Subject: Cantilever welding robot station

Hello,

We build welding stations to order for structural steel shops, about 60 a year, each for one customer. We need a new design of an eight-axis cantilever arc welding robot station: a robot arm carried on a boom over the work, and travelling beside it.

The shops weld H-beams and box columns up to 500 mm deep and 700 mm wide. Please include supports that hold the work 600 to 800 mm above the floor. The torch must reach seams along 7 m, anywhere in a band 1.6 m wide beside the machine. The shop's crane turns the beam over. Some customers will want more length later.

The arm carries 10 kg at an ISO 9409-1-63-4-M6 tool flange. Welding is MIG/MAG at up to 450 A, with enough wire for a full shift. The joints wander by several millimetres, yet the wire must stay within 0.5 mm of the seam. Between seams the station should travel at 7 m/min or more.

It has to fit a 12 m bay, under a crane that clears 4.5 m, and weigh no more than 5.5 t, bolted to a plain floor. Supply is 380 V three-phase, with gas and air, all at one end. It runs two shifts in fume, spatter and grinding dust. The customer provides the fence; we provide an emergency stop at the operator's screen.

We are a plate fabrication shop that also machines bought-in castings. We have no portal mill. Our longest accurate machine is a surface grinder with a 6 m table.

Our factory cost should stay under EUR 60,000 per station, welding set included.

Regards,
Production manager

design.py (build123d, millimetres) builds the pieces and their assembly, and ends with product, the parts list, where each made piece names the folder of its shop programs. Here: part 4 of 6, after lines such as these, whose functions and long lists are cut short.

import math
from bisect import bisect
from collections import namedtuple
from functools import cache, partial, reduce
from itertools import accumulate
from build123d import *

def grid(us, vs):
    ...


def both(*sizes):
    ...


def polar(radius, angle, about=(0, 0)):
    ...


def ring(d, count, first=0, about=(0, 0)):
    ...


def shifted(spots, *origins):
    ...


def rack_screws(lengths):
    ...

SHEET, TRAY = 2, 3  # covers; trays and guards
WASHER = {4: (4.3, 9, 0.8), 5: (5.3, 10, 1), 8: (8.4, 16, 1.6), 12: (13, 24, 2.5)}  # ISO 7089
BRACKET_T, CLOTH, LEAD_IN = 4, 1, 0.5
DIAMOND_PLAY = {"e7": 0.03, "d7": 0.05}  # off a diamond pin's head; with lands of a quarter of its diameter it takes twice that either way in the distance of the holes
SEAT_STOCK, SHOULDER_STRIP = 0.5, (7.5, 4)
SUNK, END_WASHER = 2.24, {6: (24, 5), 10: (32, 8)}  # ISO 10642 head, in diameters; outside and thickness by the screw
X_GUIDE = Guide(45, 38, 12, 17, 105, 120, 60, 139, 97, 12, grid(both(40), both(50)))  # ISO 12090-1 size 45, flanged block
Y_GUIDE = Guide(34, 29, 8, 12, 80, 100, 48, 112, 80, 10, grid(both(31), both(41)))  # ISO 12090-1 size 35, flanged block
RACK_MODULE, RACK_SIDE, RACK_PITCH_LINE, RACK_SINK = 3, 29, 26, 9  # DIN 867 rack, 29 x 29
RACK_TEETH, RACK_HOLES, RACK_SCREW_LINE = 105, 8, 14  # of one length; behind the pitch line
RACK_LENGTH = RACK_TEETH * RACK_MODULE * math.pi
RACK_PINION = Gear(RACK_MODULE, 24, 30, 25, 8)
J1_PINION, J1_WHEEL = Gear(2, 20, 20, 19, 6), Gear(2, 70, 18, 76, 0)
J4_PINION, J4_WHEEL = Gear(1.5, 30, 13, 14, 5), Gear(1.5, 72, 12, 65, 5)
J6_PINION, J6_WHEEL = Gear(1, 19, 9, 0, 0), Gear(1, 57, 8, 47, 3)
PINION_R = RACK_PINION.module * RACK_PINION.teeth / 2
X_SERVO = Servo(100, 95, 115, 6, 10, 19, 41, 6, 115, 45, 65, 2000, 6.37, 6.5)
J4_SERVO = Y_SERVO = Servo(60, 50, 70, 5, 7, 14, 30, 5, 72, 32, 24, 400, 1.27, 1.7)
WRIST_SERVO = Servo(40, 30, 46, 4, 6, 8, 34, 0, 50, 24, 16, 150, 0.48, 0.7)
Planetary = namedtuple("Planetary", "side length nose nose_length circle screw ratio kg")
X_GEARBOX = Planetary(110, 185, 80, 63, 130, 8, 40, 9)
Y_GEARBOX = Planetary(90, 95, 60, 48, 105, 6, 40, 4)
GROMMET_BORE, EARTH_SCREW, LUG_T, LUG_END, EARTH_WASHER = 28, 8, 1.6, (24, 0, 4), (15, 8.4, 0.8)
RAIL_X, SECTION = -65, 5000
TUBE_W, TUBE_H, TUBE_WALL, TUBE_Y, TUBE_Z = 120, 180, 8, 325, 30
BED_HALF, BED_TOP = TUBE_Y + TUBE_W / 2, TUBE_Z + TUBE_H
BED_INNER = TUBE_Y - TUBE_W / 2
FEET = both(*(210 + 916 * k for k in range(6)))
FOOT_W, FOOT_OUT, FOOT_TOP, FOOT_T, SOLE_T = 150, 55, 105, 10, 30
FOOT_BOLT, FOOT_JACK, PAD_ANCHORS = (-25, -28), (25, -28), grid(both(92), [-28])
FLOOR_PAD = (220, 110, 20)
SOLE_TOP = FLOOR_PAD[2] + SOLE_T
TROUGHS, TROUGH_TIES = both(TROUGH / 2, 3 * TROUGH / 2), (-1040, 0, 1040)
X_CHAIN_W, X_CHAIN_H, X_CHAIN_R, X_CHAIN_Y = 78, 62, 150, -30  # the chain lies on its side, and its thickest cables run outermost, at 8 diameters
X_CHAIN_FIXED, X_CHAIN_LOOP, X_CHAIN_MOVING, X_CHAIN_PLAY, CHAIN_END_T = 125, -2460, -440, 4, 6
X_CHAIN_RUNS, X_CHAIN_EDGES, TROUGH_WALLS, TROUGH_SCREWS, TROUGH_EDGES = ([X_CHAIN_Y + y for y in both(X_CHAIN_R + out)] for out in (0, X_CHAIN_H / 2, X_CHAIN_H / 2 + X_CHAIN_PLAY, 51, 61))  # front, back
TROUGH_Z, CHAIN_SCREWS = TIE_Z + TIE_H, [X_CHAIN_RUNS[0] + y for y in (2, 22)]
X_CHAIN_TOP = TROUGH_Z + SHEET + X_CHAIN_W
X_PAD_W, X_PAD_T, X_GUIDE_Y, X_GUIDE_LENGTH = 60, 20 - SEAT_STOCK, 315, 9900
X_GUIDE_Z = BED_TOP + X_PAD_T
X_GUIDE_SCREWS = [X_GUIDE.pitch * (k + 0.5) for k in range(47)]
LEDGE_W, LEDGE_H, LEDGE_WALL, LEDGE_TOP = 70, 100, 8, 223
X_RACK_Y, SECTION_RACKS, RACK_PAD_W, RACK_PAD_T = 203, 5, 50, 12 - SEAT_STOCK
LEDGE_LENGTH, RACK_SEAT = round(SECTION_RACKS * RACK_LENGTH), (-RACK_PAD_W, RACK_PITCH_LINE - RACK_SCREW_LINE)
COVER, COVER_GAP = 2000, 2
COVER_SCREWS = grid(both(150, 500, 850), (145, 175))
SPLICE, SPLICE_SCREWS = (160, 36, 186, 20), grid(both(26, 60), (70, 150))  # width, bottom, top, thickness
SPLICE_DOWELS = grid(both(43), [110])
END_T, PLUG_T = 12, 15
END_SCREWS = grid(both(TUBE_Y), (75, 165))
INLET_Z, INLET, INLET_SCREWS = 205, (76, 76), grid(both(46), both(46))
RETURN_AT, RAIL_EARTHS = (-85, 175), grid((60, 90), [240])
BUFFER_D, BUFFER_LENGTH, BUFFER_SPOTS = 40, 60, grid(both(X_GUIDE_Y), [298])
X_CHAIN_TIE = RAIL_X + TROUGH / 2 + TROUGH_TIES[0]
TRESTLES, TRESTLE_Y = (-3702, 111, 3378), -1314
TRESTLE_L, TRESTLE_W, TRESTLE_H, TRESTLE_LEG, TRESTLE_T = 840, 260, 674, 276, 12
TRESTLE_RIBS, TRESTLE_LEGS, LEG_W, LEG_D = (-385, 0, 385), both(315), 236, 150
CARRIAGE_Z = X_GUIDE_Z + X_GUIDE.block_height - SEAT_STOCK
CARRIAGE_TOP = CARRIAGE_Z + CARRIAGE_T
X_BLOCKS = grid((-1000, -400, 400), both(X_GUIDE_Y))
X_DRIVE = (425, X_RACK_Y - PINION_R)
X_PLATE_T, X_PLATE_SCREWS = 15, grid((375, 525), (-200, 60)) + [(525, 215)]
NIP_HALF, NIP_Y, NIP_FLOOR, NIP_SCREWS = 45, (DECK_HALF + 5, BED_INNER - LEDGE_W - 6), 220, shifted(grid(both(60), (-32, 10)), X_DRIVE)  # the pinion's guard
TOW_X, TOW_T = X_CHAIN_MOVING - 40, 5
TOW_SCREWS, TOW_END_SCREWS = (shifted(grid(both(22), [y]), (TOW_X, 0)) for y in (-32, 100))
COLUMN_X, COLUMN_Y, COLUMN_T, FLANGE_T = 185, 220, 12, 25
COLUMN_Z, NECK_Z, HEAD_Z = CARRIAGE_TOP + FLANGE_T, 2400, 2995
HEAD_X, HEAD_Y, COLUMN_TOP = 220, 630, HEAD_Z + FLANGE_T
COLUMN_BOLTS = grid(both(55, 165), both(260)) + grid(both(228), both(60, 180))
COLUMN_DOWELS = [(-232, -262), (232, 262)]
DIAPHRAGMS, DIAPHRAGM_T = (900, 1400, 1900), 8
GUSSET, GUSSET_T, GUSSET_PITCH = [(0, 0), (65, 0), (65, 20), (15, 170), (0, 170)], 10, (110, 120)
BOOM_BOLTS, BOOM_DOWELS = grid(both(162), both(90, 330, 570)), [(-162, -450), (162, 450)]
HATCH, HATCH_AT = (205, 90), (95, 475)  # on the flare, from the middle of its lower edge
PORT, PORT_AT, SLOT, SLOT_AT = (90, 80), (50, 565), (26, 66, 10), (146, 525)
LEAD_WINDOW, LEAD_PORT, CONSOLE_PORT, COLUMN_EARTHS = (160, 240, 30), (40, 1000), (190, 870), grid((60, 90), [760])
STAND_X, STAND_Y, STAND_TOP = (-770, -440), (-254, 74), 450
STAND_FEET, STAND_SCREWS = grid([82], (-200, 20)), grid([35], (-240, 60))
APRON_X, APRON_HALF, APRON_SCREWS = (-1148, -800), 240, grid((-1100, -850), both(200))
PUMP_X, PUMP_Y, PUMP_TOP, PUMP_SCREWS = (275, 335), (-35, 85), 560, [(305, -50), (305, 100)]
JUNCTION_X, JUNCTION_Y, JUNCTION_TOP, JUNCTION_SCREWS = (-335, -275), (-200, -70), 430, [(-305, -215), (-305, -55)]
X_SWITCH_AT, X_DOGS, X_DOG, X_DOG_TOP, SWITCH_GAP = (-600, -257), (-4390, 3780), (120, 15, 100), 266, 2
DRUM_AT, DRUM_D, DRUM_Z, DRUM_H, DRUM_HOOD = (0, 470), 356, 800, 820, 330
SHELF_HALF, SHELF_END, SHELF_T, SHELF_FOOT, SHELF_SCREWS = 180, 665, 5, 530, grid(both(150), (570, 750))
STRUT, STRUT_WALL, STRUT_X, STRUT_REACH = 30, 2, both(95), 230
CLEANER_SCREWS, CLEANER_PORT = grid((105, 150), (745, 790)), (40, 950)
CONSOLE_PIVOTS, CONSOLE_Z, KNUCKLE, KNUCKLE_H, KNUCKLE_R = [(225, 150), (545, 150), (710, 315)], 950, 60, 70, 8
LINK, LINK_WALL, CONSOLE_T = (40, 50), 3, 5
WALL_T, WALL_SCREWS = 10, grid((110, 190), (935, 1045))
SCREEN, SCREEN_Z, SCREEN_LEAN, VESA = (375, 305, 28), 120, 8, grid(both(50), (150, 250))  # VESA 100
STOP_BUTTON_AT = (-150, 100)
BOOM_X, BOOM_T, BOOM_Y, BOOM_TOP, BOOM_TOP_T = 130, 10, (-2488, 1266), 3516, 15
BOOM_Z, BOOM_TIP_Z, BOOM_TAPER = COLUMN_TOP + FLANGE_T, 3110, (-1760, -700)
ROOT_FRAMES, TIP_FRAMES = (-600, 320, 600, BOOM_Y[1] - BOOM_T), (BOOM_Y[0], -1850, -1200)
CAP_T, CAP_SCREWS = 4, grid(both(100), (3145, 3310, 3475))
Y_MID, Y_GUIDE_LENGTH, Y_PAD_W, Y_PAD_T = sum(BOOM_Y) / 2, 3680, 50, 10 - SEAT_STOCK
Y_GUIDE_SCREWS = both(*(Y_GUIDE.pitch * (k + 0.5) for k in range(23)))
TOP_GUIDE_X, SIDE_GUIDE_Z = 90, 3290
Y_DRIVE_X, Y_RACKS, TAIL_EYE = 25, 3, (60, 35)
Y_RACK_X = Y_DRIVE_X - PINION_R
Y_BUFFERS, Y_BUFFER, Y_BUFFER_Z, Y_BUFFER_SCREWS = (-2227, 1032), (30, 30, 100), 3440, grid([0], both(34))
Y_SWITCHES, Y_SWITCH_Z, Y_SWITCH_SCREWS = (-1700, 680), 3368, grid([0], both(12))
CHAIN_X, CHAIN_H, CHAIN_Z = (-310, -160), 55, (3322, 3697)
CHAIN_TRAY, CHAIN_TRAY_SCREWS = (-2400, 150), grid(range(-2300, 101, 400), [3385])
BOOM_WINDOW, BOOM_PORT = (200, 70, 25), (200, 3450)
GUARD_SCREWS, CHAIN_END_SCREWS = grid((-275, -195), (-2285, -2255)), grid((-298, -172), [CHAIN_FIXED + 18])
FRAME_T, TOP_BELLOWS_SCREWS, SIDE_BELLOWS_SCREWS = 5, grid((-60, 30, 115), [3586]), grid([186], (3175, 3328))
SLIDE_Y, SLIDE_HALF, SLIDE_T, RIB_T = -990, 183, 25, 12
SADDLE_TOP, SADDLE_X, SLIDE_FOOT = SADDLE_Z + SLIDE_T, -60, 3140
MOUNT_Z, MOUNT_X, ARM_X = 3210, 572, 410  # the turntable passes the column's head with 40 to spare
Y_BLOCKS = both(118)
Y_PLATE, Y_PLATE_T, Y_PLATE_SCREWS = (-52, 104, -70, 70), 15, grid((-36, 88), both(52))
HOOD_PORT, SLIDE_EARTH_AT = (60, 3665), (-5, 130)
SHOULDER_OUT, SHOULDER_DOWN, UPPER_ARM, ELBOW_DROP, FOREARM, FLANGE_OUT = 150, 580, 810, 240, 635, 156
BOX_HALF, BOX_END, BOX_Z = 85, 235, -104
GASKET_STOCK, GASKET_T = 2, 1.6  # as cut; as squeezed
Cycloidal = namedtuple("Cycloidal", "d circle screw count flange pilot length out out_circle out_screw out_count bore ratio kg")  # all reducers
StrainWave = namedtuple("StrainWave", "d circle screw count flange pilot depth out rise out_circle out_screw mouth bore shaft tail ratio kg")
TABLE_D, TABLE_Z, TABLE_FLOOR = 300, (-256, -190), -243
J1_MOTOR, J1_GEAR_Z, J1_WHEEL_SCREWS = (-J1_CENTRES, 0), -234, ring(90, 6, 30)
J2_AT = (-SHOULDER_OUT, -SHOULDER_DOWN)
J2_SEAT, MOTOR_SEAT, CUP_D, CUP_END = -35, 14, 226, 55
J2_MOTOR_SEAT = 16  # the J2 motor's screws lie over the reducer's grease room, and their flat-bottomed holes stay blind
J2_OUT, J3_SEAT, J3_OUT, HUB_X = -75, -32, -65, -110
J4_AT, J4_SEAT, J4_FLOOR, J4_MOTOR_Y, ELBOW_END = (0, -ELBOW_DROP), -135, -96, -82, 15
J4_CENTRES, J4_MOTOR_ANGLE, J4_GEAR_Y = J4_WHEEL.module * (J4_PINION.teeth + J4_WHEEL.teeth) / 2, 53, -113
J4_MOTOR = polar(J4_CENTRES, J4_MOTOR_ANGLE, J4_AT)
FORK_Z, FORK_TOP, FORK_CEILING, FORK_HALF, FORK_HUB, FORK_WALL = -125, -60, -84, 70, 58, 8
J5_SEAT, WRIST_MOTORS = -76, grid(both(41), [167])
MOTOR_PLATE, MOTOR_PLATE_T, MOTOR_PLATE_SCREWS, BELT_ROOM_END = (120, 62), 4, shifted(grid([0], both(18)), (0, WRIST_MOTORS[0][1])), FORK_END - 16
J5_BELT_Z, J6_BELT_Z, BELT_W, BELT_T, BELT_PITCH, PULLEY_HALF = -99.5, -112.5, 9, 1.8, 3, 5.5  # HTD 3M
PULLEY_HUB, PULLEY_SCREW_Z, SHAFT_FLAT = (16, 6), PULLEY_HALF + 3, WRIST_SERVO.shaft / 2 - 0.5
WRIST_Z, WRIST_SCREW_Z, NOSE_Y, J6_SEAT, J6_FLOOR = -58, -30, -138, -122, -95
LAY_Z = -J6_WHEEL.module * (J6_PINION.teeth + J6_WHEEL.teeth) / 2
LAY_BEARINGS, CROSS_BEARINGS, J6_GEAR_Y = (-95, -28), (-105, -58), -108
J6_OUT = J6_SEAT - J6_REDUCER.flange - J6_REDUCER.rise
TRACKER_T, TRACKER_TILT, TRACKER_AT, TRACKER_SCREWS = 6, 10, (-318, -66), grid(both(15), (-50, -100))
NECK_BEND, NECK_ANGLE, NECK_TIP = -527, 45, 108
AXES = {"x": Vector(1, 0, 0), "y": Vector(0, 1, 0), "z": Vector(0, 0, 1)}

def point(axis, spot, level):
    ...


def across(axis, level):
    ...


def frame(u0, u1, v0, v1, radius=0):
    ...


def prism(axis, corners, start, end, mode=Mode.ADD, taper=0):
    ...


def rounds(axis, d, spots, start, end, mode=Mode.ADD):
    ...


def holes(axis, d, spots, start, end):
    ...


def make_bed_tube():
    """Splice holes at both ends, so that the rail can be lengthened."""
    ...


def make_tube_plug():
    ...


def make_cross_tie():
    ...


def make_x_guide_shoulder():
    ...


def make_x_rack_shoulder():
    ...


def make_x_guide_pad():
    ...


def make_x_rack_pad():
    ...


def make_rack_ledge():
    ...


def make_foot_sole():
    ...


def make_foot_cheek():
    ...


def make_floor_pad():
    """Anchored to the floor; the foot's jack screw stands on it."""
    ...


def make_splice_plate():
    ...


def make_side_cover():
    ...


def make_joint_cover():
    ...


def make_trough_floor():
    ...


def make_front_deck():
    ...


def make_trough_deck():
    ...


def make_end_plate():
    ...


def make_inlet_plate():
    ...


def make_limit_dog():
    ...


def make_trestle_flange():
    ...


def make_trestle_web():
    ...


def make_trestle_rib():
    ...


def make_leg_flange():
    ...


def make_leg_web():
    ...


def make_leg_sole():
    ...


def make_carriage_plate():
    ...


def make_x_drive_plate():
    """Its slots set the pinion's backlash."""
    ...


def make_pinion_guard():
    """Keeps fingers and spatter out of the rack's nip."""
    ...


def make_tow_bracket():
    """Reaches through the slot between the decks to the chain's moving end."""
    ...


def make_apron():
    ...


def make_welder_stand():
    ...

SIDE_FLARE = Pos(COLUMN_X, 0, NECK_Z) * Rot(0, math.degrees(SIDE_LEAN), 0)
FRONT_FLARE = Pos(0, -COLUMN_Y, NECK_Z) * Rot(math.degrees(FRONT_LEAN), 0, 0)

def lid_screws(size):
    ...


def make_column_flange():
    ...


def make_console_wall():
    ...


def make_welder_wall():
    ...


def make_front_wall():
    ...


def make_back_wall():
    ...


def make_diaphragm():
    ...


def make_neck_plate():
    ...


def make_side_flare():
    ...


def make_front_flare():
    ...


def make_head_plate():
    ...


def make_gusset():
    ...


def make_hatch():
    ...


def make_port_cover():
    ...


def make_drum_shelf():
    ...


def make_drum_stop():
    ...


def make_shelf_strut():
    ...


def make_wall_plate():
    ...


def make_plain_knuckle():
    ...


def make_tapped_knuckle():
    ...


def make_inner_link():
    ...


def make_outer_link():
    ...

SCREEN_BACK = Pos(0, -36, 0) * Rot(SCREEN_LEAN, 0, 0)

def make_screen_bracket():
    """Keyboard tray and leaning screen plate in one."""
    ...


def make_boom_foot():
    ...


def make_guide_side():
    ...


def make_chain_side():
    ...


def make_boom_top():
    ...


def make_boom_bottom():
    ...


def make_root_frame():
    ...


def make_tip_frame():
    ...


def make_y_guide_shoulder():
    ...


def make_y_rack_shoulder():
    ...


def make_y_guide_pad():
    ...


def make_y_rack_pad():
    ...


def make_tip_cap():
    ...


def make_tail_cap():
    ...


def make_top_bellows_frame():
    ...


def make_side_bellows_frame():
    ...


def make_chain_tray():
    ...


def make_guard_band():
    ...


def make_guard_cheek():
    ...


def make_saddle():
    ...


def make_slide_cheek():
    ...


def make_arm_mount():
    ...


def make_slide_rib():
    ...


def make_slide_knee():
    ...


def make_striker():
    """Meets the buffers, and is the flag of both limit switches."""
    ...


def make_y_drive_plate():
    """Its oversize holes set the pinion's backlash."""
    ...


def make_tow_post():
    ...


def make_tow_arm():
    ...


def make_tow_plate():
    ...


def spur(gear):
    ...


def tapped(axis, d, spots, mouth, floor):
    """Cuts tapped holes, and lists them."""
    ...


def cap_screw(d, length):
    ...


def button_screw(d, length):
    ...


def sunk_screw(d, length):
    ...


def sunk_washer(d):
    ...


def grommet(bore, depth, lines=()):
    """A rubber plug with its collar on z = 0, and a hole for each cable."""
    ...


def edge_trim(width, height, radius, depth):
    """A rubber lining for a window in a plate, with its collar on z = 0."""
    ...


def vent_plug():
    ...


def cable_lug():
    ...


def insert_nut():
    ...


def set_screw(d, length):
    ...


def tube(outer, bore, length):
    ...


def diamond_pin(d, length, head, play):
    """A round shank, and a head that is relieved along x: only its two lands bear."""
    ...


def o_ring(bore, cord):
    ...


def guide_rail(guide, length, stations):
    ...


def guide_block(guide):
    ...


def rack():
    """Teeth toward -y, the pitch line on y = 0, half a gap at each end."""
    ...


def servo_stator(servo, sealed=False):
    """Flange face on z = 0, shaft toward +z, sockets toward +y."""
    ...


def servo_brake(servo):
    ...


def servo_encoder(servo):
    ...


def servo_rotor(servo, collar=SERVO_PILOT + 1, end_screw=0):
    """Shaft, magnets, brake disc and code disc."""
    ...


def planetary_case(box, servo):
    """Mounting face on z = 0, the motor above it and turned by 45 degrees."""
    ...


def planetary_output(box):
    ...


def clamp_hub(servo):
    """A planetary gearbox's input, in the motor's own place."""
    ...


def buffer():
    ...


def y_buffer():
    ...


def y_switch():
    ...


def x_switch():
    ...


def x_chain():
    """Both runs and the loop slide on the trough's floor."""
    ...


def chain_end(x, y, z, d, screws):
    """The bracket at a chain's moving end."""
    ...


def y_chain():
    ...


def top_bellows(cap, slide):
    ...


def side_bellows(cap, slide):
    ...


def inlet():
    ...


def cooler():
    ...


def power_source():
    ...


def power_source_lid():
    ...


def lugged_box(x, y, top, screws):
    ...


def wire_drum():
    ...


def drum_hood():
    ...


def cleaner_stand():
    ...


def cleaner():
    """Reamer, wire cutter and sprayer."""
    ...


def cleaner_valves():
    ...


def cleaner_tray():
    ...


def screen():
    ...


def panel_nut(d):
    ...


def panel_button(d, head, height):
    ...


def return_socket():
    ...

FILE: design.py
def torch_neck():
    start, tip = -FLANGE_OUT - TRACKER_T - 140, polar(NECK_TIP, 180 - NECK_ANGLE, (NECK_BEND, 0))
    with BuildPart() as part:
        with BuildLine(Plane.YZ) as path:
            FilletPolyline((start, 0), (NECK_BEND, 0), tip, radius=50)
        with BuildSketch(across("y", start)):
            Circle(8)
        sweep(path=path.line)
        rounds("y", 26, [(0, 0)], start, start - 22)
        with Locations(Plane((0, *tip), z_dir=(0, *polar(1, -NECK_ANGLE)))):
            Cone(8.5, 11, 14, align=(Align.CENTER, Align.CENTER, Align.MIN))
            with Locations((0, 0, 14)):
                Cylinder(11, 48, align=(Align.CENTER, Align.CENTER, Align.MIN))
    return part.part


def tracker():
    with BuildPart() as part:
        prism("x", frame(-92, 0, -124, -30, 6), -28, 28)
        prism("x", [(-92, -30), (-104, -14), (-108, -16), (-92, -60)], -28, 28)
        holes("y", 24, grid([0], (-76, -106)), -92, -89)
        threads = tapped("y", 5, TRACKER_SCREWS, 0, -10)
    return part.part, threads


# ---- Bill of materials
S355, S235, DC01, IRON, A356, AL5052 = "structural steel S355", "mild steel S235", "steel DC01", "ductile iron", "aluminium A356", "aluminium 5052-H32"
GALVANISED = "galvanised steel DX51D"
GEAR_STEEL, SHAFT_STEEL, STAINLESS, AL6061 = "case-hardening steel 16MnCr5", "alloy steel 42CrMo4", "stainless steel 304", "aluminium 6061-T6"
WHITE, LIGHT, BED, BLACK, RED, IVORY = "#dcdcda paint", "#c6c6ca paint", "#55565a paint", "#1d1d1f paint", "#b3161b paint", "#d5d4c8 paint"
BRIGHT, DARK, NYLON = "steel", "blackened steel", "#19191b plastic"
PIECES, BODIES, PLACES, SHAPES, GROUPS = {}, {}, {}, {}, {}
UP, DOWN, RIGHT, LEFT, BACK, FRONT = (0, 0, 1), (0, 0, -1), (1, 0, 0), (-1, 0, 0), (0, 1, 0), (0, -1, 0)
HALF_TURN = Rot(0, 0, 180)


def made(maker, material, finish, **more):
    return maker(), {"folder": maker.__name__.removeprefix("make_"), "material": material, "finish": finish, **more}


def bought(model, name, finish=BRIGHT, kg=None, material="steel", **more):
    shape, threads = model if isinstance(model, tuple) else (model, [])
    return shape, {"bought": name, "finish": finish, "material": material, **({"grams": round(1000 * kg)} if kg else {}), **({"threads": threads} if threads else {}), **more}


def cap(d, length, finish="zinc steel"):
    return cap_screw(d, length), {"bought": f"ISO4762 M{d}x{length}", "finish": finish}


def button(d, length, finish="zinc steel"):
    return button_screw(d, length), {"bought": f"ISO7380 M{d}x{length}", "finish": finish}


def grub(d, length):
    return set_screw(d, length), {"bought": f"ISO4026 M{d}x{length}"}


def dowel(d, length):
    return tube(d, 0, length), {"bought": f"ISO2338 {d}x{length}"}


def diamond(d, length, head, band="e7"):
    return bought(diamond_pin(d, length, head, DIAMOND_PLAY[band]), f"diamond locating pin {d} x {length}, hardened, shank m6, head {band}")


def washer(d):
    bore, outer, thick = WASHER[d]
    return tube(outer, bore, thick), {"bought": f"ISO7089 M{d}"}


def lock_nut():
    return insert_nut(), {"bought": "ISO7040 M6"}


def earth_lug():
    return bought(cable_lug(), "cable lug M8 for 16 mm2", "tinned copper", material="copper")


def earth_washer():
    return bought(tube(*EARTH_WASHER), "serrated lock washer DIN 6798 A 8.4")


def relief_plug():
    return bought(vent_plug(), "grease relief plug M8, opens at 0.3 bar")


def shaft_seal(shaft, outer, width):
    return rubber(tube(outer, shaft + 0.06, width), f"radial shaft seal {shaft} x {outer} x {width}")


def seal_ring(bore, cord=2):
    return o_ring(bore, cord), {"bought": f"ORING {bore}x{cord}"}


def end_washer(d):
    return bought(sunk_washer(d), "shaft end washer {} x {}, countersunk for M{}".format(*END_WASHER[d], d))


def sunk(d, length):
    return sunk_screw(d, length), {"bought": f"ISO10642 M{d}x{length}", "finish": DARK}


def rubber(model, name):
    return bought(model, name, "black rubber", material="rubber NBR")


def servo_name(axis, servo):
    return f"{axis} AC servo motor {servo.watts} W, {servo.flange} flange, with 24 V brake and safety-rated absolute encoder"


def stator(axis, servo, sealed=False):
    return bought(servo_stator(servo, sealed), servo_name(axis, servo), BLACK, 0.55 * servo.kg)


def brake(axis, servo):
    return bought(servo_brake(servo), servo_name(axis, servo), BLACK, 0.15 * servo.kg)


def encoder(axis, servo):
    return bought(servo_encoder(servo), servo_name(axis, servo), NYLON, 0.05 * servo.kg, "plastic")


def rotor(axis, servo, *ends):
    return bought(servo_rotor(servo, *ends), servo_name(axis, servo), BRIGHT, 0.25 * servo.kg)


def geared(axis, unit, model, share):
    kind = {Planetary: "planetary gearbox", Cycloidal: "cycloidal reducer with main bearings and seal", StrainWave: "hollow strain wave reducer with crossed roller bearing"}[type(unit)]
    return bought(model, f"{axis} {kind}, {unit.ratio}:1", "#8e9094 steel", share * unit.kg)


def put(body, name, piece, places=Location()):
    """Enters a piece in the bill of materials, and gives its copies in place."""
    SHAPES[name], PIECES[name] = piece
    PLACES[name] = places if isinstance(places, list) else [places]
    BODIES.setdefault(body, []).extend(each(name))
    return [place * SHAPES[name] for place in PLACES[name]]


def each(*names, where=lambda at: True):
    return [f"{name}-{k}" for name in names for k, place in enumerate(PLACES[name], 1) if where(place.position)]


def stood(at, z, x=None):
    return Location(Plane(at, x_dir=x or (BACK if z[0] else RIGHT), z_dir=z))


def seats(axis, spots, level, way=1, link=Location()):
    """Places whose +z points along the axis (way 1) or against it."""
    return [link * stood(point(axis, spot, level), tuple(AXES[axis] * way)) for spot in spots]


def clocking(axis, spots, level, way, link):
    """The place of a diamond pin at the second spot, relieved toward the round dowel at the first."""
    round_pin, here = (point(axis, spot, level) for spot in spots)
    return link * stood(here, tuple(AXES[axis] * way), tuple(round_pin - here))


def times(firsts, seconds):
    return [a * b for a in firsts for b in seconds]


def meshing(pinion):
    """The turn of a pinion whose wheel lies toward -x with a tooth on the line of centres."""
    return Rot(0, 0, 180 + 180 / pinion.teeth)


def rolled(along):
    return Rot(0, 0, 90 + math.degrees(along / PINION_R))


@cache
def extent(copy):
    if copy in GROUPS:
        return reduce(BoundBox.add, map(extent, GROUPS[copy]))
    name, _, number = copy.rpartition("-")
    return SHAPES[name].moved(PLACES[name][int(number) - 1]).bounding_box()


def joined(how, name, *others):
    """Joins each copy of a piece to those copies of the others that it touches."""
    shared = lambda a, b: sorted(min(p, q) - max(r, s) for p, q, r, s in zip(a.max, b.max, a.min, b.min))
    meet = lambda a, b: shared(a, b)[0] > -0.3 and shared(a, b)[1] > 1
    return [[a, b, how] for a in each(name) for b in each(*others) if meet(extent(a), extent(b))]


welded, pressed = partial(joined, "weld"), partial(joined, "press")


def step(copies, way, travel=None):
    """Copies come from that way; unless a travel is given, over their own length."""
    depth = lambda copy: sum(abs(w) * size for w, size in zip(Vector(way).normalized(), extent(copy).size))
    return [{"put": copies, "from": way, "travel": travel or round(max(map(depth, copies))) + 5}] if copies else []


def fit(way, *names, travel=None, **which):
    return step(each(*names, **which), way, travel)


def one(way, copy, travel=None):
    return step([copy], way, travel)


def one_by_one(way, *names, **which):
    return sum((one(way, copy) for copy in each(*names, **which)), [])


def drive_in(*names, singly=False):
    """Screws and pins come along their own axes."""
    rows = {}
    for name in names:
        for copy, place in zip(each(name), PLACES[name]):
            rows.setdefault((copy if singly else name, tuple(round(v, 6) for v in Plane(place).z_dir)), []).append(copy)
    return sum((step(copies, way) for (_, way), copies in rows.items()), [])


def built(name, way, *steps, travel=None):
    """A group that is put together aside, and then fitted."""
    steps = sum(steps, [])
    GROUPS[f"@{name}"] = [copy for entry in steps for copy in entry.get("put", [])]
    return [{"group": name, "steps": steps}, *one(way, f"@{name}", travel)]


def servo_parts(axis):
    return [f"{axis} {part}" for part in ("stator", "brake", "encoder", "rotor")]


RAIL, SLIDE = Pos(RAIL_X, 0, 0), Pos(0, SLIDE_Y, 0)
RAIL_SIDES = [RAIL, RAIL * HALF_TURN]
J1 = SLIDE * Pos(ARM_X, 0, MOUNT_Z)
J2 = J1 * Pos(0, *J2_AT)
J3 = J2 * Pos(0, 0, -UPPER_ARM)
J4 = J3 * Pos(0, 0, -ELBOW_DROP)
WRIST = J4 * Pos(0, -FOREARM, 0)

if __name__ == "__main__":
    ground, carriage, slide, turret, upper_arm, elbow, forearm, wrist, flange = (partial(put, body) for body in ("ground", "carriage", "slide", "turret", "upper arm", "elbow", "forearm", "wrist", "flange"))
    feet = times(RAIL_SIDES, [Pos(x, -BED_HALF, 0) for x in FEET])
    ties = shifted(grid(TROUGH_TIES, [0]), *grid(TROUGHS, [0]))
    covers = [Pos(k * COVER, 0, 0) for k in range(-2, 3)]
    cover_screws = [s for s in shifted(COVER_SCREWS, *((c.position.X, 0) for c in covers))]
    ends = [side * Pos(SECTION, 0, 0) for side in RAIL_SIDES]
    trestles = [Pos(x, TRESTLE_Y, 0) for x in TRESTLES]
    legs = times(trestles, [Pos(0, y, 0) for y in TRESTLE_LEGS])
    turns = [Location(), HALF_TURN]
    x_box = Pos(*X_DRIVE, CARRIAGE_TOP + X_PLATE_T)
    x_motor = x_box * Pos(0, 0, X_GEARBOX.length) * Rot(0, 0, -45) * Rot(180, 0, 0)
    x_pinion = x_box * Pos(0, 0, -X_GEARBOX.nose_length - 4 - RACK_PINION.width) * rolled(X_DRIVE[0] - RAIL_X)
    y_box = SLIDE * Pos(Y_DRIVE_X, 0, SADDLE_TOP + Y_PLATE_T) * Rot(0, 0, 45)
    y_motor = y_box * Pos(0, 0, Y_GEARBOX.length) * Rot(0, 0, 135) * Rot(180, 0, 0)
    y_roll = rolled(SLIDE_Y - Y_MID + Y_RACKS * RACK_LENGTH / 2)
    y_pinion = y_box * Pos(0, 0, -Y_GEARBOX.nose_length - 4 - RACK_PINION.width) * Rot(0, 0, 45) * y_roll
    y_pads = [stood((TOP_GUIDE_X, Y_MID, BOOM_TOP), UP, BACK), stood((BOOM_X, Y_MID, SIDE_GUIDE_Z), RIGHT, BACK)]
    y_guides = [pad * Pos(0, 0, Y_PAD_T) for pad in y_pads]
    y_blocks = times(y_guides, [Pos(SLIDE_Y - Y_MID + y, 0, 0) for y in Y_BLOCKS])
    x_racks = [RAIL * Pos(k * RACK_LENGTH, X_RACK_Y, LEDGE_TOP + RACK_PAD_T) for k in range(-SECTION_RACKS, SECTION_RACKS)]
    y_rack = stood((Y_RACK_X, Y_MID, BOOM_TOP + RACK_PAD_T), UP, BACK)
    y_racks = [y_rack * Pos((k - Y_RACKS / 2) * RACK_LENGTH, 0, 0) for k in range(Y_RACKS)]
    x_rack_pads, y_rack_pad = [RAIL * Pos(x, X_RACK_Y + RACK_SCREW_LINE, LEDGE_TOP) for x in (-LEDGE_LENGTH, 0)], y_rack * Pos(0, RACK_SCREW_LINE, -RACK_PAD_T)
    rack_seats = seats("z", grid(rack_screws(1), [RACK_SCREW_LINE]), RACK_SIDE - RACK_SINK)
    flares = [turn * SIDE_FLARE for turn in turns]
    hatches = [flare * Pos(0, *HATCH_AT) for flare in flares]
    pivot_a, pivot_b, pivot_c = CONSOLE_PIVOTS
    outer_link = Rot(0, 0, math.degrees(math.atan2(pivot_c[1] - pivot_b[1], pivot_c[0] - pivot_b[0])))
    console = Pos(*pivot_c, CONSOLE_Z + KNUCKLE_H)
    strut_corner = (COLUMN_Y + SHELF_T + STRUT_REACH / 2, DRUM_Z - SHELF_T - STRUT_REACH / 2)
    socket_plate = J1 * Pos(0, BOX_END + GASKET_T, 0)
    j1_motor = J1 * Pos(*J1_MOTOR, TABLE_Z[0])
    j1_body = j1_motor * HALF_TURN
    j1_turn = HALF_TURN * meshing(J1_PINION)
    j2_box, j3_box = J2 * stood((J2_SEAT, 0, 0), LEFT), J3 * stood((J3_SEAT, 0, 0), LEFT)
    j2_motor, j3_motor = J2 * stood((J2_MOTOR_SEAT, 0, 0), LEFT, FRONT), J3 * stood((MOTOR_SEAT, 0, 0), LEFT, UP)
    j4_box = J4 * stood((0, J4_SEAT, 0), FRONT)
    j4_motor = J3 * stood(point("y", J4_MOTOR, J4_MOTOR_Y), FRONT, LEFT)
    j4_mesh = Rot(0, 0, J4_MOTOR_ANGLE)
    j4_turn = HALF_TURN * j4_mesh * meshing(J4_PINION)
    j4_pinion = j4_motor * j4_turn * Pos(0, 0, J4_MOTOR_Y - J4_GEAR_Y - J4_PINION.width)
    j6_place, j5_place = WRIST_MOTORS
    j5_motor, j6_motor = (WRIST * stood((*spot, FORK_CEILING), DOWN, LEFT) for spot in (j5_place, j6_place))
    j5_pulley, j6_pulley = j5_motor * HALF_TURN * Pos(0, 0, FORK_CEILING - J5_BELT_Z), j6_motor * Pos(0, 0, FORK_CEILING - J6_BELT_Z) * Rot(180, 0, 0)
    on_flat = stood((SHAFT_FLAT + 4, 0, PULLEY_SCREW_Z), RIGHT)
    j5_box, j6_box = WRIST * Pos(0, 0, J5_SEAT), WRIST * stood((0, J6_SEAT, 0), FRONT)
    j6_mesh = Rot(0, 0, -90)
    lay_shaft = WRIST * stood((0, J6_GEAR_Y, LAY_Z), BACK, DOWN) * meshing(J6_PINION)
    mitres = WRIST * Pos(0, 0, LAY_Z), lay_shaft * Pos(0, 0, -J6_GEAR_Y)
    lay_bearings = [WRIST * stood((0, y, LAY_Z), BACK) for y in LAY_BEARINGS]
    cross_bearings = [WRIST * Pos(0, 0, z) for z in CROSS_BEARINGS]
    rail_earths, slide_earth = [ends[0] * stood((0, *spot), LEFT, DOWN) for spot in RAIL_EARTHS], SLIDE * stood((*SLIDE_EARTH_AT, SADDLE_TOP), UP, BACK)
    column_earths = [stood((-COLUMN_X, *spot), LEFT, UP) for spot in COLUMN_EARTHS]
    on_lug, on_washer = Pos(0, 0, LUG_T), Pos(0, 0, LUG_T + EARTH_WASHER[2])
    cooler_bolts, wrist_motor_seats = shifted(STAND_SCREWS, *grid(STAND_X, [0])), times([j5_motor, j6_motor], seats("z", ring(WRIST_SERVO.circle, 2, 45), MOTOR_PLATE_T))
    tool = WRIST * stood((0, J6_OUT, 0), FRONT)
    across_pin = lambda place, length: place * stood((-length / 2, 0, 0), RIGHT)
    welder, torch, wiper = "MIG/MAG power source 380 V 24 kVA, 500 A, on its water cooler", "water-cooled robot torch 500 A, 45 degree neck, with collision sensor", "torch cleaning station 24 V, pneumatic"
    pleats, rack_name, mitre_set = "spatter-proof fabric bellows, 240 to 3150 long", "rack set module 3: hardened racks 29 x 29 x 990, ground pinion of 24 teeth", "mitre gearbox set, module 0.8, 22 and 22 teeth"
    x_chain_name, y_chain_name = "energy chain 78 x 62, R150, for side mounting, with glide pads and end brackets", "energy chain 150 x 55, R160, closed, with end brackets"
    frames = [Pos(0, y, 0) for y in (BOOM_Y[0], BOOM_Y[1] - FRAME_T)]
    slide_front, slide_back = (SLIDE_Y + y for y in both(SLIDE_HALF))

    assembly = Compound(children=[
        *ground("Floor pad", made(make_floor_pad, S235, BLACK), feet),  # Floor pad
        *ground("Bed tube", made(make_bed_tube, S355, BED), times(RAIL_SIDES, [Pos(x, -TUBE_Y, 0) for x in both(SECTION / 2)])),  # Bed tube
        *ground("Tube plug", made(make_tube_plug, S235, BED), times(ends, [Pos(0, y, 0) for y in both(TUBE_Y)])),  # Tube plug
        *ground("Cross tie", made(make_cross_tie, S355, BED), [RAIL * Pos(*s, 0) for s in ties]),  # Cross tie
        *ground("X guide pad", made(make_x_guide_pad, S355, BED), times(RAIL_SIDES, [Pos(0, y, BED_TOP) for y in both(X_GUIDE_Y)])),  # X guide pad
        *ground("Rack ledge", made(make_rack_ledge, S355, BED), [RAIL * Pos(x, BED_INNER - LEDGE_W / 2, LEDGE_TOP) for x in (-LEDGE_LENGTH, 0)]),  # Rack ledge
        *ground("X rack pad", made(make_x_rack_pad, S355, BED), x_rack_pads),  # X rack pad
        *ground("X guide shoulder", made(make_x_guide_shoulder, S355, BED), [RAIL * Pos(x, X_GUIDE_Y, BED_TOP) for x in (-SECTION, 0)]),  # X guide shoulder
        *ground("X rack shoulder", made(make_x_rack_shoulder, S355, BED), x_rack_pads),  # X rack shoulder
        *ground("Limit dog", made(make_limit_dog, S235, BED), [RAIL * Pos(x, 0, 0) for x in X_DOGS]),  # Limit dog
        *ground("Foot sole", made(make_foot_sole, S235, BED), times(feet, [Pos(0, 0, FLOOR_PAD[2])])),  # Foot sole
        *ground("Foot cheek", made(make_foot_cheek, S235, BED), times(feet, [Pos(x, 0, 0) for x in both((FOOT_W - FOOT_T) / 2)])),  # Foot cheek
        *ground("Foot bolt", cap(12, 45, DARK), times(feet, [Pos(*FOOT_BOLT, SOLE_TOP)])),  # Foot bolt
        *ground("Jack screw", grub(16, 35), times(feet, [Pos(*FOOT_JACK, FLOOR_PAD[2] + 35)])),  # Jack screw
        *ground("Splice plate", made(make_splice_plate, S355, "#333436 paint"), times(RAIL_SIDES, [Pos(0, -BED_HALF, 0)])),  # Splice plate
        *ground("Splice screw", cap(8, 30, DARK), times(RAIL_SIDES, seats("y", SPLICE_SCREWS, -BED_HALF - SPLICE[3], -1))),  # Splice screw
        *ground("Splice dowel", dowel(10, 28), times(RAIL_SIDES, seats("y", SPLICE_DOWELS, TUBE_WALL - BED_HALF, -1))),  # Splice dowel
        *ground("X guide", bought(guide_rail(X_GUIDE, X_GUIDE_LENGTH, both(*X_GUIDE_SCREWS)), "profile rail size 45, butted run of 9900", kg=103), [RAIL * Pos(0, y, X_GUIDE_Z) for y in both(X_GUIDE_Y)]),  # X guide
        *ground("X guide screw", cap(12, 35, DARK), seats("z", grid(both(*X_GUIDE_SCREWS), both(X_GUIDE_Y)), X_GUIDE_Z + X_GUIDE.height - X_GUIDE.sink, 1, RAIL)),  # X guide screw
        *ground("X rack", bought(rack(), rack_name, "#9a9a9c steel"), x_racks),  # X rack
        *ground("X rack screw", cap(8, 30, DARK), times(x_racks, rack_seats)),  # X rack screw
        *ground("Trough floor", made(make_trough_floor, GALVANISED, "zinc steel"), [RAIL * Pos(x, 0, TROUGH_Z) for x in TROUGHS]),  # Trough floor
        *ground("Trough deck", made(make_trough_deck, DC01, WHITE), [RAIL * Pos(x, 0, 0) for x in TROUGHS]),  # Trough deck
        *ground("Front deck", made(make_front_deck, DC01, WHITE), [RAIL * Pos(x, 0, 0) * HALF_TURN for x in TROUGHS]),  # Front deck
        *ground("Deck screw", button(5, 10), seats("z", shifted(grid([0], TROUGH_SCREWS), *ties), TROUGH_Z + 2 * SHEET, 1, RAIL)),  # Deck screw
        *ground("X chain", bought(x_chain(), x_chain_name, NYLON, 9, "PA6-GF30")),  # X chain
        *ground("X chain screw", button(5, 12), seats("z", grid([X_CHAIN_TIE], CHAIN_SCREWS), TROUGH_Z + SHEET + 4)),  # X chain screw
        *ground("Inlet plate", made(make_inlet_plate, S355, WHITE), ends[0]),  # Inlet plate
        *ground("End plate", made(make_end_plate, S355, WHITE), ends[1]),  # End plate
        *ground("End plate screw", button(10, 25), times(ends, seats("x", END_SCREWS, END_T))),  # End plate screw
        *ground("X buffer", bought(buffer(), "polyurethane buffer 40 x 60 with M10 stud", BLACK, 0.12, "polyurethane"), times(ends, seats("x", BUFFER_SPOTS, 0, -1))),  # X buffer
        *ground("Inlet", bought(inlet(), "heavy-duty modular connector 400 V 63 A, with earth contact and signal, gas and air inserts", "#b9babc paint", 1.2, "aluminium"), ends[0] * Pos(END_T, 0, INLET_Z)),  # Inlet
        *ground("Inlet screw", button(5, 12), seats("x", shifted(INLET_SCREWS, (0, INLET_Z)), END_T + 5, 1, ends[0])),  # Inlet screw
        *ground("Return socket", bought(return_socket(), "insulated welding socket 600 A, M32", NYLON, 0.2, "brass"), seats("x", [RETURN_AT], END_T, 1, ends[0])),  # Return socket
        *ground("Return socket nut", bought(panel_nut(32), "lock nut M32x1.5", "brass", material="brass"), seats("x", [RETURN_AT], 0, 1, ends[0])),  # Return socket nut
        *ground("Rail earth lug", earth_lug(), rail_earths),  # Rail earth lug
        *ground("Rail earth washer", earth_washer(), times(rail_earths, [on_lug])),  # Rail earth washer
        *ground("Rail earth screw", cap(EARTH_SCREW, 12), times(rail_earths, [on_washer])),  # Rail earth screw
        *ground("Side cover", made(make_side_cover, DC01, WHITE), times(RAIL_SIDES, covers[:2] + covers[3:])),  # Side cover
        *ground("Joint cover", made(make_joint_cover, DC01, WHITE), RAIL_SIDES),  # Joint cover
        *ground("Cover screw", button(5, 10), times(RAIL_SIDES, seats("y", cover_screws, -BED_HALF - SHEET, -1))),  # Cover screw
        *ground("Leg sole", made(make_leg_sole, S235, BLACK), legs),  # Leg sole
        *ground("Leg web", made(make_leg_web, S235, BLACK), legs),  # Leg web
        *ground("Leg flange", made(make_leg_flange, S235, BLACK), times(legs, [Pos(0, y, 0) for y in both((LEG_D - TRESTLE_T) / 2)])),  # Leg flange
        *ground("Trestle flange", made(make_trestle_flange, S235, BLACK), times(trestles, [Pos(0, 0, z) for z in (TRESTLE_LEG, TRESTLE_H - TRESTLE_T)])),  # Trestle flange
        *ground("Trestle web", made(make_trestle_web, S235, BLACK), trestles),  # Trestle web
        *ground("Trestle rib", made(make_trestle_rib, S235, BLACK), times(times(trestles, turns), [Pos(0, y, 0) for y in TRESTLE_RIBS])),  # Trestle rib
        *carriage("X block", bought(guide_block(X_GUIDE), "flanged runner block size 45 with wipers", kg=2.8), [Pos(*s, X_GUIDE_Z) for s in X_BLOCKS]),  # X block
        *carriage("Carriage plate", made(make_carriage_plate, S355, RED)),  # Carriage plate
        *carriage("X block screw", cap(12, 45), seats("z", shifted(X_GUIDE.block_holes, *X_BLOCKS), CARRIAGE_TOP)),  # X block screw
        *carriage("X chain end", bought(chain_end((2 * TOW_X - X_CHAIN_MOVING, X_CHAIN_MOVING), (X_CHAIN_EDGES[1] - X_CHAIN_H, X_CHAIN_EDGES[1]), (X_CHAIN_TOP, X_CHAIN_TOP + CHAIN_END_T), 6, TOW_END_SCREWS), x_chain_name)),  # X chain end
        *carriage("Tow bracket", made(make_tow_bracket, S235, BLACK)),  # Tow bracket
        *carriage("Tow bracket screw", button(6, 10), seats("z", TOW_END_SCREWS, X_CHAIN_TOP + CHAIN_END_T + TOW_T)),  # Tow bracket screw
        *carriage("Tow screw", cap(6, 35), seats("z", TOW_SCREWS, CARRIAGE_TOP)),  # Tow screw
        *carriage("X limit switch", bought(x_switch(), "inductive limit switch M12x1, 24 V, 4 mm range", kg=0.04), Pos(*X_SWITCH_AT, 0)),  # X limit switch
        *carriage("X switch nut", bought(panel_nut(12), "lock nut M12x1", "brass", material="brass"), [stood((*X_SWITCH_AT, CARRIAGE_TOP), DOWN), stood((*X_SWITCH_AT, CARRIAGE_Z), UP)]),  # X switch nut
        *carriage("Pinion guard", made(make_pinion_guard, DC01, BLACK)),  # Pinion guard
        *carriage("Pinion guard screw", button(6, 10), seats("z", NIP_SCREWS, CARRIAGE_Z - SHEET, -1)),  # Pinion guard screw
        *carriage("X drive plate", made(make_x_drive_plate, S355, BLACK), Pos(0, 0, CARRIAGE_TOP)),  # X drive plate
        *carriage("X plate washer", washer(12), seats("z", X_PLATE_SCREWS, CARRIAGE_TOP + X_PLATE_T)),  # X plate washer
        *carriage("X plate screw", cap(12, 35, DARK), seats("z", X_PLATE_SCREWS, CARRIAGE_TOP + X_PLATE_T + WASHER[12][2])),  # X plate screw
        *carriage("X gearbox", geared("X", X_GEARBOX, planetary_case(X_GEARBOX, X_SERVO), 0.65), x_box),  # X gearbox
        *put("X pinion", "X gearbox output", geared("X", X_GEARBOX, planetary_output(X_GEARBOX), 0.3), x_box * rolled(X_DRIVE[0] - RAIL_X)),  # X gearbox output
        *put("X rotor", "X gearbox input", geared("X", X_GEARBOX, clamp_hub(X_SERVO), 0.05), x_motor),  # X gearbox input
        *carriage("X gearbox screw", cap(8, 25), seats("z", ring(X_GEARBOX.circle, 4, 45), 12, 1, x_box)),  # X gearbox screw
        *put("X pinion", "X pinion", bought(spur(RACK_PINION), rack_name), x_pinion),  # X pinion
        *put("X pinion", "X pinion washer", end_washer(10), x_pinion * Rot(180, 0, 0)),  # X pinion washer
        *put("X pinion", "X pinion screw", sunk(10, 25), x_pinion * stood((0, 0, -END_WASHER[10][1]), DOWN)),  # X pinion screw
        *carriage("X stator", stator("X", X_SERVO), x_motor),  # X stator
        *carriage("X brake", brake("X", X_SERVO), x_motor),  # X brake
        *carriage("X encoder", encoder("X", X_SERVO), x_motor),  # X encoder
        *put("X rotor", "X rotor", rotor("X", X_SERVO), x_motor),  # X rotor
        *carriage("X motor screw", cap(6, 20, DARK), seats("z", ring(X_SERVO.circle, 4, 45), -X_SERVO.foot, -1, x_motor)),  # X motor screw
        *carriage("Column flange", made(make_column_flange, S355, LIGHT), Pos(0, 0, CARRIAGE_TOP)),  # Column flange
        *carriage("Console wall", made(make_console_wall, S355, LIGHT), Pos(COLUMN_X, 0, 0)),  # Console wall
        *carriage("Welder wall", made(make_welder_wall, S355, LIGHT), Pos(-COLUMN_X, 0, 0)),  # Welder wall
        *carriage("Front wall", made(make_front_wall, S355, LIGHT), Pos(0, -COLUMN_Y, 0)),  # Front wall
        *carriage("Back wall", made(make_back_wall, S355, LIGHT), Pos(0, COLUMN_Y, 0)),  # Back wall
        *carriage("Diaphragm", made(make_diaphragm, S355, LIGHT), [Pos(0, 0, z) for z in DIAPHRAGMS]),  # Diaphragm
        *carriage("Neck plate", made(make_neck_plate, S355, LIGHT), Pos(0, 0, NECK_Z)),  # Neck plate
        *carriage("Side flare", made(make_side_flare, S355, LIGHT), flares),  # Side flare
        *carriage("Front flare", made(make_front_flare, S355, LIGHT), [turn * FRONT_FLARE for turn in turns]),  # Front flare
        *carriage("Head plate", made(make_head_plate, S355, LIGHT), Pos(0, 0, HEAD_Z)),  # Head plate
        *carriage("Gusset", made(make_gusset, S355, LIGHT), times(turns, [Pos(COLUMN_X, k * GUSSET_PITCH[1], COLUMN_Z) for k in (-1, 0, 1)] + [Pos(k * GUSSET_PITCH[0], COLUMN_Y, COLUMN_Z) * Rot(0, 0, 90) for k in (-1, 0, 1)])),  # Gusset
        *carriage("Column dowel", dowel(16, 50), seats("z", COLUMN_DOWELS, COLUMN_Z - 50)),  # Column dowel
        *carriage("Column bolt", cap(20, 50), seats("z", COLUMN_BOLTS, COLUMN_Z)),  # Column bolt
        *carriage("Hatch", made(make_hatch, DC01, BLACK), hatches),  # Hatch
        *carriage("Port cover", made(make_port_cover, DC01, BLACK), Pos(COLUMN_X, *PORT_AT)),  # Port cover
        *carriage("Hatch screw", button(5, 10, DARK), times(hatches, seats("x", lid_screws(HATCH), SHEET)) + seats("x", shifted(lid_screws(PORT), PORT_AT), COLUMN_X + SHEET)),  # Hatch screw
        *carriage("Lead trim", rubber(edge_trim(*LEAD_WINDOW, COLUMN_T), "edge protector for a window 160 x 240"), stood((-COLUMN_X, *LEAD_PORT), LEFT)),  # Lead trim
        *carriage("Slot trim", rubber(edge_trim(*SLOT, COLUMN_T), "oblong grommet 26 x 66"), stood((COLUMN_X, *SLOT_AT), RIGHT)),  # Slot trim

        *carriage("Column grommet", rubber(grommet(GROMMET_BORE, COLUMN_T, [(GROMMET_BORE - 6, 0, 0)]), "open grommet 28"), seats("x", [CONSOLE_PORT], COLUMN_X) + seats("y", [CLEANER_PORT], -COLUMN_Y, -1)),  # Column grommet
        *carriage("Column earth lug", earth_lug(), column_earths),  # Column earth lug
        *carriage("Column earth washer", earth_washer(), times(column_earths, [on_lug])),  # Column earth washer
        *carriage("Column earth screw", cap(EARTH_SCREW, 12), times(column_earths, [on_washer])),  # Column earth screw
        *carriage("Apron", made(make_apron, DC01, WHITE)),  # Apron
        *carriage("Apron screw", button(6, 12), seats("z", APRON_SCREWS, CARRIAGE_TOP + TRAY)),  # Apron screw
        *carriage("Welder stand", made(make_welder_stand, S235, WHITE), [Pos(x, 0, 0) for x in STAND_X]),  # Welder stand
        *carriage("Stand screw", cap(8, 16), seats("z", shifted(STAND_FEET, *grid(STAND_X, [0])), CARRIAGE_TOP + BRACKET_T)),  # Stand screw
        *carriage("Cooler", bought(cooler(), welder, "#262628 paint", 22)),  # Cooler
        *carriage("Power source", bought(power_source(), welder, "#262628 paint", 53)),  # Power source
        *carriage("Power source lid", bought(power_source_lid(), welder, "#a8282e paint", 2)),  # Power source lid
        *carriage("Cooler screw", cap(6, 16), seats("z", cooler_bolts, STAND_TOP + 4)),  # Cooler screw
        *carriage("Cooler nut", lock_nut(), seats("z", cooler_bolts, STAND_TOP - BRACKET_T, -1)),  # Cooler nut
        *carriage("Oil pump", bought(lugged_box(PUMP_X, PUMP_Y, PUMP_TOP, PUMP_SCREWS), "automatic lubrication pump 24 V 20 W, 1 litre, with six metered outlets", WHITE, 3)),  # Oil pump
        *carriage("Junction box", bought(lugged_box(JUNCTION_X, JUNCTION_Y, JUNCTION_TOP, JUNCTION_SCREWS), "junction box IP65 with glands and fused terminals, 24 V 10 A", WHITE, 1)),  # Junction box
        *carriage("Lug screw", cap(6, 12), seats("z", PUMP_SCREWS + JUNCTION_SCREWS, CARRIAGE_TOP + 4)),  # Lug screw
        *carriage("Drum shelf", made(make_drum_shelf, S235, LIGHT)),  # Drum shelf
        *carriage("Shelf strut", made(make_shelf_strut, S235, LIGHT), [Pos(x, *strut_corner) * Rot(45, 0, 0) for x in STRUT_X]),  # Shelf strut
        *carriage("Drum stop", made(make_drum_stop, S235, LIGHT), [Pos(x, DRUM_AT[1], DRUM_Z - SHELF_T) for x in both(SHELF_HALF + SHELF_T / 2)]),  # Drum stop
        *carriage("Shelf screw", cap(10, 16), seats("y", SHELF_SCREWS, COLUMN_Y + SHELF_T)),  # Shelf screw
        *carriage("Wire drum", bought(wire_drum(), "pay-off drum with 150 kg of welding wire 1.2, and its hood", "#b08a58 paint", 155, "fibreboard"), Pos(*DRUM_AT, DRUM_Z)),  # Wire drum
        *carriage("Drum hood", bought(drum_hood(), "pay-off drum with 150 kg of welding wire 1.2, and its hood", "aluminium", 1.5, "aluminium"), Pos(*DRUM_AT, DRUM_Z + DRUM_H)),  # Drum hood
        *carriage("Cleaner stand", bought(cleaner_stand(), wiper, LIGHT, 1.5)),  # Cleaner stand
        *carriage("Torch cleaner", bought(cleaner(), wiper, "#2b2c8c paint", 7, "aluminium")),  # Torch cleaner
        *carriage("Cleaner valves", bought(cleaner_valves(), wiper, "#333436 paint", 2, "aluminium")),  # Cleaner valves
        *carriage("Spatter tray", bought(cleaner_tray(), wiper, "#333436 paint", 0.8)),  # Spatter tray
        *carriage("Cleaner screw", cap(8, 20), seats("y", CLEANER_SCREWS, -COLUMN_Y - 8, -1)),  # Cleaner screw
        *carriage("Wall plate", made(make_wall_plate, S235, IVORY), Pos(COLUMN_X, 0, 0)),  # Wall plate
        *carriage("Wall screw", cap(8, 20), seats("x", WALL_SCREWS, COLUMN_X + WALL_T)),  # Wall screw
        *carriage("Plain knuckle", made(make_plain_knuckle, S235, IVORY), [Pos(*pivot_a, CONSOLE_Z), Pos(*pivot_b, CONSOLE_Z) * outer_link]),  # Plain knuckle
        *carriage("Tapped knuckle", made(make_tapped_knuckle, S235, IVORY), [Pos(*pivot_a, CONSOLE_Z - KNUCKLE_H), Pos(*pivot_b, CONSOLE_Z - KNUCKLE_H), Pos(*pivot_c, CONSOLE_Z) * outer_link]),  # Tapped knuckle
        *carriage("Inner link", made(make_inner_link, S235, WHITE), Pos(*pivot_a, CONSOLE_Z - KNUCKLE_H)),  # Inner link
        *carriage("Outer link", made(make_outer_link, S235, WHITE), Pos(*pivot_b, CONSOLE_Z) * outer_link),  # Outer link
        *carriage("Knuckle bolt", cap(12, 100), seats("z", CONSOLE_PIVOTS[:2], CONSOLE_Z + KNUCKLE_H)),  # Knuckle bolt
        *carriage("Screen bracket", made(make_screen_bracket, S355, WHITE), console),  # Screen bracket
        *carriage("Bracket bolt", cap(12, 30), console * Pos(0, 0, CONSOLE_T)),  # Bracket bolt
        *carriage("Screen", bought(screen(), "panel PC 19 inch, 24 V 60 W, VESA 100", NYLON, 4.5, "plastic"), console * SCREEN_BACK),  # Screen
        *carriage("Screen screw", button(4, 12), seats("y", VESA, -CONSOLE_T, -1, console * SCREEN_BACK)),  # Screen screw
        *carriage("Stop button", bought(panel_button(22, 40, 30), "emergency stop button 22 mm, two NC contacts, 24 V", "#c0281e plastic", 0.06, "plastic"), console * Pos(*STOP_BUTTON_AT, CONSOLE_T)),  # Stop button
        *carriage("Stop button nut", bought(panel_nut(22), "lock nut M22x1.5", NYLON, material="plastic"), console * Pos(*STOP_BUTTON_AT, 0)),  # Stop button nut
        *carriage("Boom foot", made(make_boom_foot, S355, LIGHT), Pos(0, 0, COLUMN_TOP)),  # Boom foot
        *carriage("Guide side", made(make_guide_side, S355, LIGHT), Pos(BOOM_X - BOOM_T, 0, 0)),  # Guide side
        *carriage("Chain side", made(make_chain_side, S355, LIGHT), Pos(-BOOM_X, 0, 0)),  # Chain side
        *carriage("Boom top", made(make_boom_top, S355, LIGHT)),  # Boom top
        *carriage("Boom bottom", made(make_boom_bottom, S355, LIGHT)),  # Boom bottom
        *carriage("Root frame", made(make_root_frame, S355, LIGHT), [Pos(0, y, 0) for y in ROOT_FRAMES]),  # Root frame
        *carriage("Tip frame", made(make_tip_frame, S355, LIGHT), [Pos(0, y, 0) for y in TIP_FRAMES]),  # Tip frame
        *carriage("Y guide pad", made(make_y_guide_pad, S355, LIGHT), y_pads),  # Y guide pad
        *carriage("Y rack pad", made(make_y_rack_pad, S355, LIGHT), y_rack_pad),  # Y rack pad
        *carriage("Y guide shoulder", made(make_y_guide_shoulder, S355, LIGHT), y_pads),  # Y guide shoulder
        *carriage("Y rack shoulder", made(make_y_rack_shoulder, S355, LIGHT), y_rack_pad),  # Y rack shoulder
        *carriage("Boom dowel", dowel(16, 45), seats("z", BOOM_DOWELS, BOOM_Z - 45)),  # Boom dowel
        *carriage("Boom bolt", cap(16, 45), seats("z", BOOM_BOLTS, BOOM_Z)),  # Boom bolt
        *carriage("Y guide", bought(guide_rail(Y_GUIDE, Y_GUIDE_LENGTH, Y_GUIDE_SCREWS), "profile rail size 35, 3680 long", kg=23), y_guides),  # Y guide
        *carriage("Y guide screw", cap(8, 25, DARK), times(y_guides, seats("z", grid(Y_GUIDE_SCREWS, [0]), Y_GUIDE.height - Y_GUIDE.sink))),  # Y guide screw
        *carriage("Y rack", bought(rack(), rack_name, "#9a9a9c steel"), y_racks),  # Y rack
        *carriage("Y rack screw", cap(8, 30, DARK), times(y_racks, rack_seats)),  # Y rack screw
        *carriage("Y buffer", bought(y_buffer(), "polyurethane buffer block 30 x 30 x 100 on a steel foot", BLACK, 0.2, "polyurethane"), [Pos(BOOM_X, y, Y_BUFFER_Z) for y in Y_BUFFERS]),  # Y buffer
        *carriage("Y buffer screw", cap(8, 20), seats("x", shifted(Y_BUFFER_SCREWS, *grid(Y_BUFFERS, [Y_BUFFER_Z])), BOOM_X + 12)),  # Y buffer screw
        *carriage("Y limit switch", bought(y_switch(), "inductive limit switch, block form, 24 V, 10 mm range", "#f2f2f2 plastic", 0.06, "plastic"), [Pos(BOOM_X, y, Y_SWITCH_Z) for y in Y_SWITCHES]),  # Y limit switch
        *carriage("Y switch screw", button(4, 30), seats("x", shifted(Y_SWITCH_SCREWS, *grid(Y_SWITCHES, [Y_SWITCH_Z])), BOOM_X + 22)),  # Y switch screw
        *carriage("Tip cap", made(make_tip_cap, S235, WHITE), Pos(0, BOOM_Y[0] - CAP_T, 0)),  # Tip cap
        *carriage("Tail cap", made(make_tail_cap, S235, WHITE), Pos(0, BOOM_Y[1], 0)),  # Tail cap
        *carriage("Cap screw", button(6, 12), seats("y", CAP_SCREWS, BOOM_Y[0] - CAP_T, -1) + seats("y", CAP_SCREWS, BOOM_Y[1] + CAP_T)),  # Cap screw
        *carriage("Top bellows frame", made(make_top_bellows_frame, S235, BLACK), frames),  # Top bellows frame
        *carriage("Side bellows frame", made(make_side_bellows_frame, S235, BLACK), frames),  # Side bellows frame
        *slide("Top tip bellows", bought(top_bellows(BOOM_Y[0], slide_front), f"{pleats}, top, tip", "black fabric", material="fabric")),  # Top tip bellows
        *slide("Top tail bellows", bought(top_bellows(BOOM_Y[1], slide_back), f"{pleats}, top, tail", "black fabric", material="fabric")),  # Top tail bellows
        *slide("Side tip bellows", bought(side_bellows(BOOM_Y[0], slide_front), f"{pleats}, side, tip", "black fabric", material="fabric")),  # Side tip bellows
        *slide("Side tail bellows", bought(side_bellows(BOOM_Y[1], slide_back), f"{pleats}, side, tail", "black fabric", material="fabric")),  # Side tail bellows
        *carriage("Bellows screw", button(5, 10), seats("y", TOP_BELLOWS_SCREWS + SIDE_BELLOWS_SCREWS, BOOM_Y[0] - CAP_T, -1) + seats("y", TOP_BELLOWS_SCREWS + SIDE_BELLOWS_SCREWS, BOOM_Y[1] + CAP_T)),  # Bellows screw
        *carriage("Boom trim", rubber(edge_trim(*BOOM_WINDOW, BOOM_T), "edge protector for a window 200 x 70"), stood((-BOOM_X, *BOOM_PORT), LEFT)),  # Boom trim
        *carriage("Chain tray", made(make_chain_tray, DC01, LIGHT)),  # Chain tray
        *carriage("Tray screw", button(8, 12), seats("x", CHAIN_TRAY_SCREWS, -BOOM_X - TRAY, -1)),  # Tray screw
        *carriage("Guard band", made(make_guard_band, DC01, BLACK)),  # Guard band
        *carriage("Guard cheek", made(make_guard_cheek, DC01, BLACK), [Pos(x, 0, 0) for x in (CHAIN_X[0], CHAIN_X[1] - SHEET)]),  # Guard cheek
        *carriage("Guard screw", cap(6, 14, DARK), seats("z", GUARD_SCREWS, CHAIN_Z[0] + SHEET)),  # Guard screw
        *carriage("Y chain", bought(y_chain(), y_chain_name, NYLON, 6, "PA6-GF30")),  # Y chain
        *carriage("Y chain screw", cap(6, 16), seats("z", CHAIN_END_SCREWS, CHAIN_Z[0] + 4)),  # Y chain screw
        *carriage("Tray nut", lock_nut(), seats("z", GUARD_SCREWS + CHAIN_END_SCREWS, CHAIN_Z[0] - TRAY, -1)),  # Tray nut
        *slide("Y block", bought(guide_block(Y_GUIDE), "flanged runner block size 35 with wipers", kg=1.6), y_blocks),  # Y block
        *slide("Saddle", made(make_saddle, S355, LIGHT), SLIDE),  # Saddle
        *slide("Slide cheek", made(make_slide_cheek, S355, LIGHT), SLIDE),  # Slide cheek
        *slide("Arm mount", made(make_arm_mount, S355, BLACK), SLIDE),  # Arm mount
        *slide("Slide rib", made(make_slide_rib, S355, LIGHT), [SLIDE * Pos(0, y, 0) for y in both(SLIDE_HALF - RIB_T / 2)]),  # Slide rib
        *slide("Slide knee", made(make_slide_knee, S355, LIGHT), [SLIDE * Pos(0, y, 0) for y in both(SLIDE_HALF - RIB_T / 2)]),  # Slide knee
        *slide("Striker", made(make_striker, S235, LIGHT), SLIDE),  # Striker
        *slide("Y block screw", cap(10, 40), times(y_blocks, seats("z", Y_GUIDE.block_holes, Y_GUIDE.block_height + SLIDE_T - SEAT_STOCK))),  # Y block screw
        *slide("Y drive plate", made(make_y_drive_plate, S355, BLACK), SLIDE * Pos(0, 0, SADDLE_TOP)),  # Y drive plate
        *slide("Y plate washer", washer(8), seats("z", Y_PLATE_SCREWS, SADDLE_TOP + Y_PLATE_T, 1, SLIDE)),  # Y plate washer
        *slide("Y plate screw", cap(8, 30), seats("z", Y_PLATE_SCREWS, SADDLE_TOP + Y_PLATE_T + WASHER[8][2], 1, SLIDE)),  # Y plate screw
        *slide("Slide earth lug", earth_lug(), slide_earth),  # Slide earth lug
        *slide("Slide earth washer", earth_washer(), slide_earth * on_lug),  # Slide earth washer
        *slide("Slide earth screw", cap(EARTH_SCREW, 12), slide_earth * on_washer),  # Slide earth screw
        *slide("Y gearbox", geared("Y", Y_GEARBOX, planetary_case(Y_GEARBOX, Y_SERVO), 0.65), y_box),  # Y gearbox
        *put("Y pinion", "Y gearbox output", geared("Y", Y_GEARBOX, planetary_output(Y_GEARBOX), 0.3), y_box * Rot(0, 0, 45) * y_roll),  # Y gearbox output
        *put("Y rotor", "Y gearbox input", geared("Y", Y_GEARBOX, clamp_hub(Y_SERVO), 0.05), y_motor),  # Y gearbox input
        *slide("Y gearbox screw", cap(6, 22), seats("z", ring(Y_GEARBOX.circle, 4, 45), 12, 1, y_box)),  # Y gearbox screw
        *put("Y pinion", "Y pinion", bought(spur(RACK_PINION), rack_name), y_pinion),  # Y pinion
        *put("Y pinion", "Y pinion washer", end_washer(10), y_pinion * Rot(180, 0, 0)),  # Y pinion washer
        *put("Y pinion", "Y pinion screw", sunk(10, 25), y_pinion * stood((0, 0, -END_WASHER[10][1]), DOWN)),  # Y pinion screw
        *slide("Y stator", stator("Y", Y_SERVO), y_motor),  # Y stator
        *slide("Y brake", brake("Y", Y_SERVO), y_motor),  # Y brake
        *slide("Y encoder", encoder("Y", Y_SERVO), y_motor),  # Y encoder
        *put("Y rotor", "Y rotor", rotor("Y", Y_SERVO), y_motor),  # Y rotor
        *slide("Y motor screw", cap(5, 16, DARK), seats("z", ring(Y_SERVO.circle, 4, 45), -Y_SERVO.foot, -1, y_motor)),  # Y motor screw
        *slide("Tow post", made(make_tow_post, S235, BLACK), SLIDE),  # Tow post
        *slide("Tow arm", made(make_tow_arm, S235, BLACK), SLIDE),  # Tow arm
        *slide("Tow plate", made(make_tow_plate, S235, BLACK), SLIDE),  # Tow plate
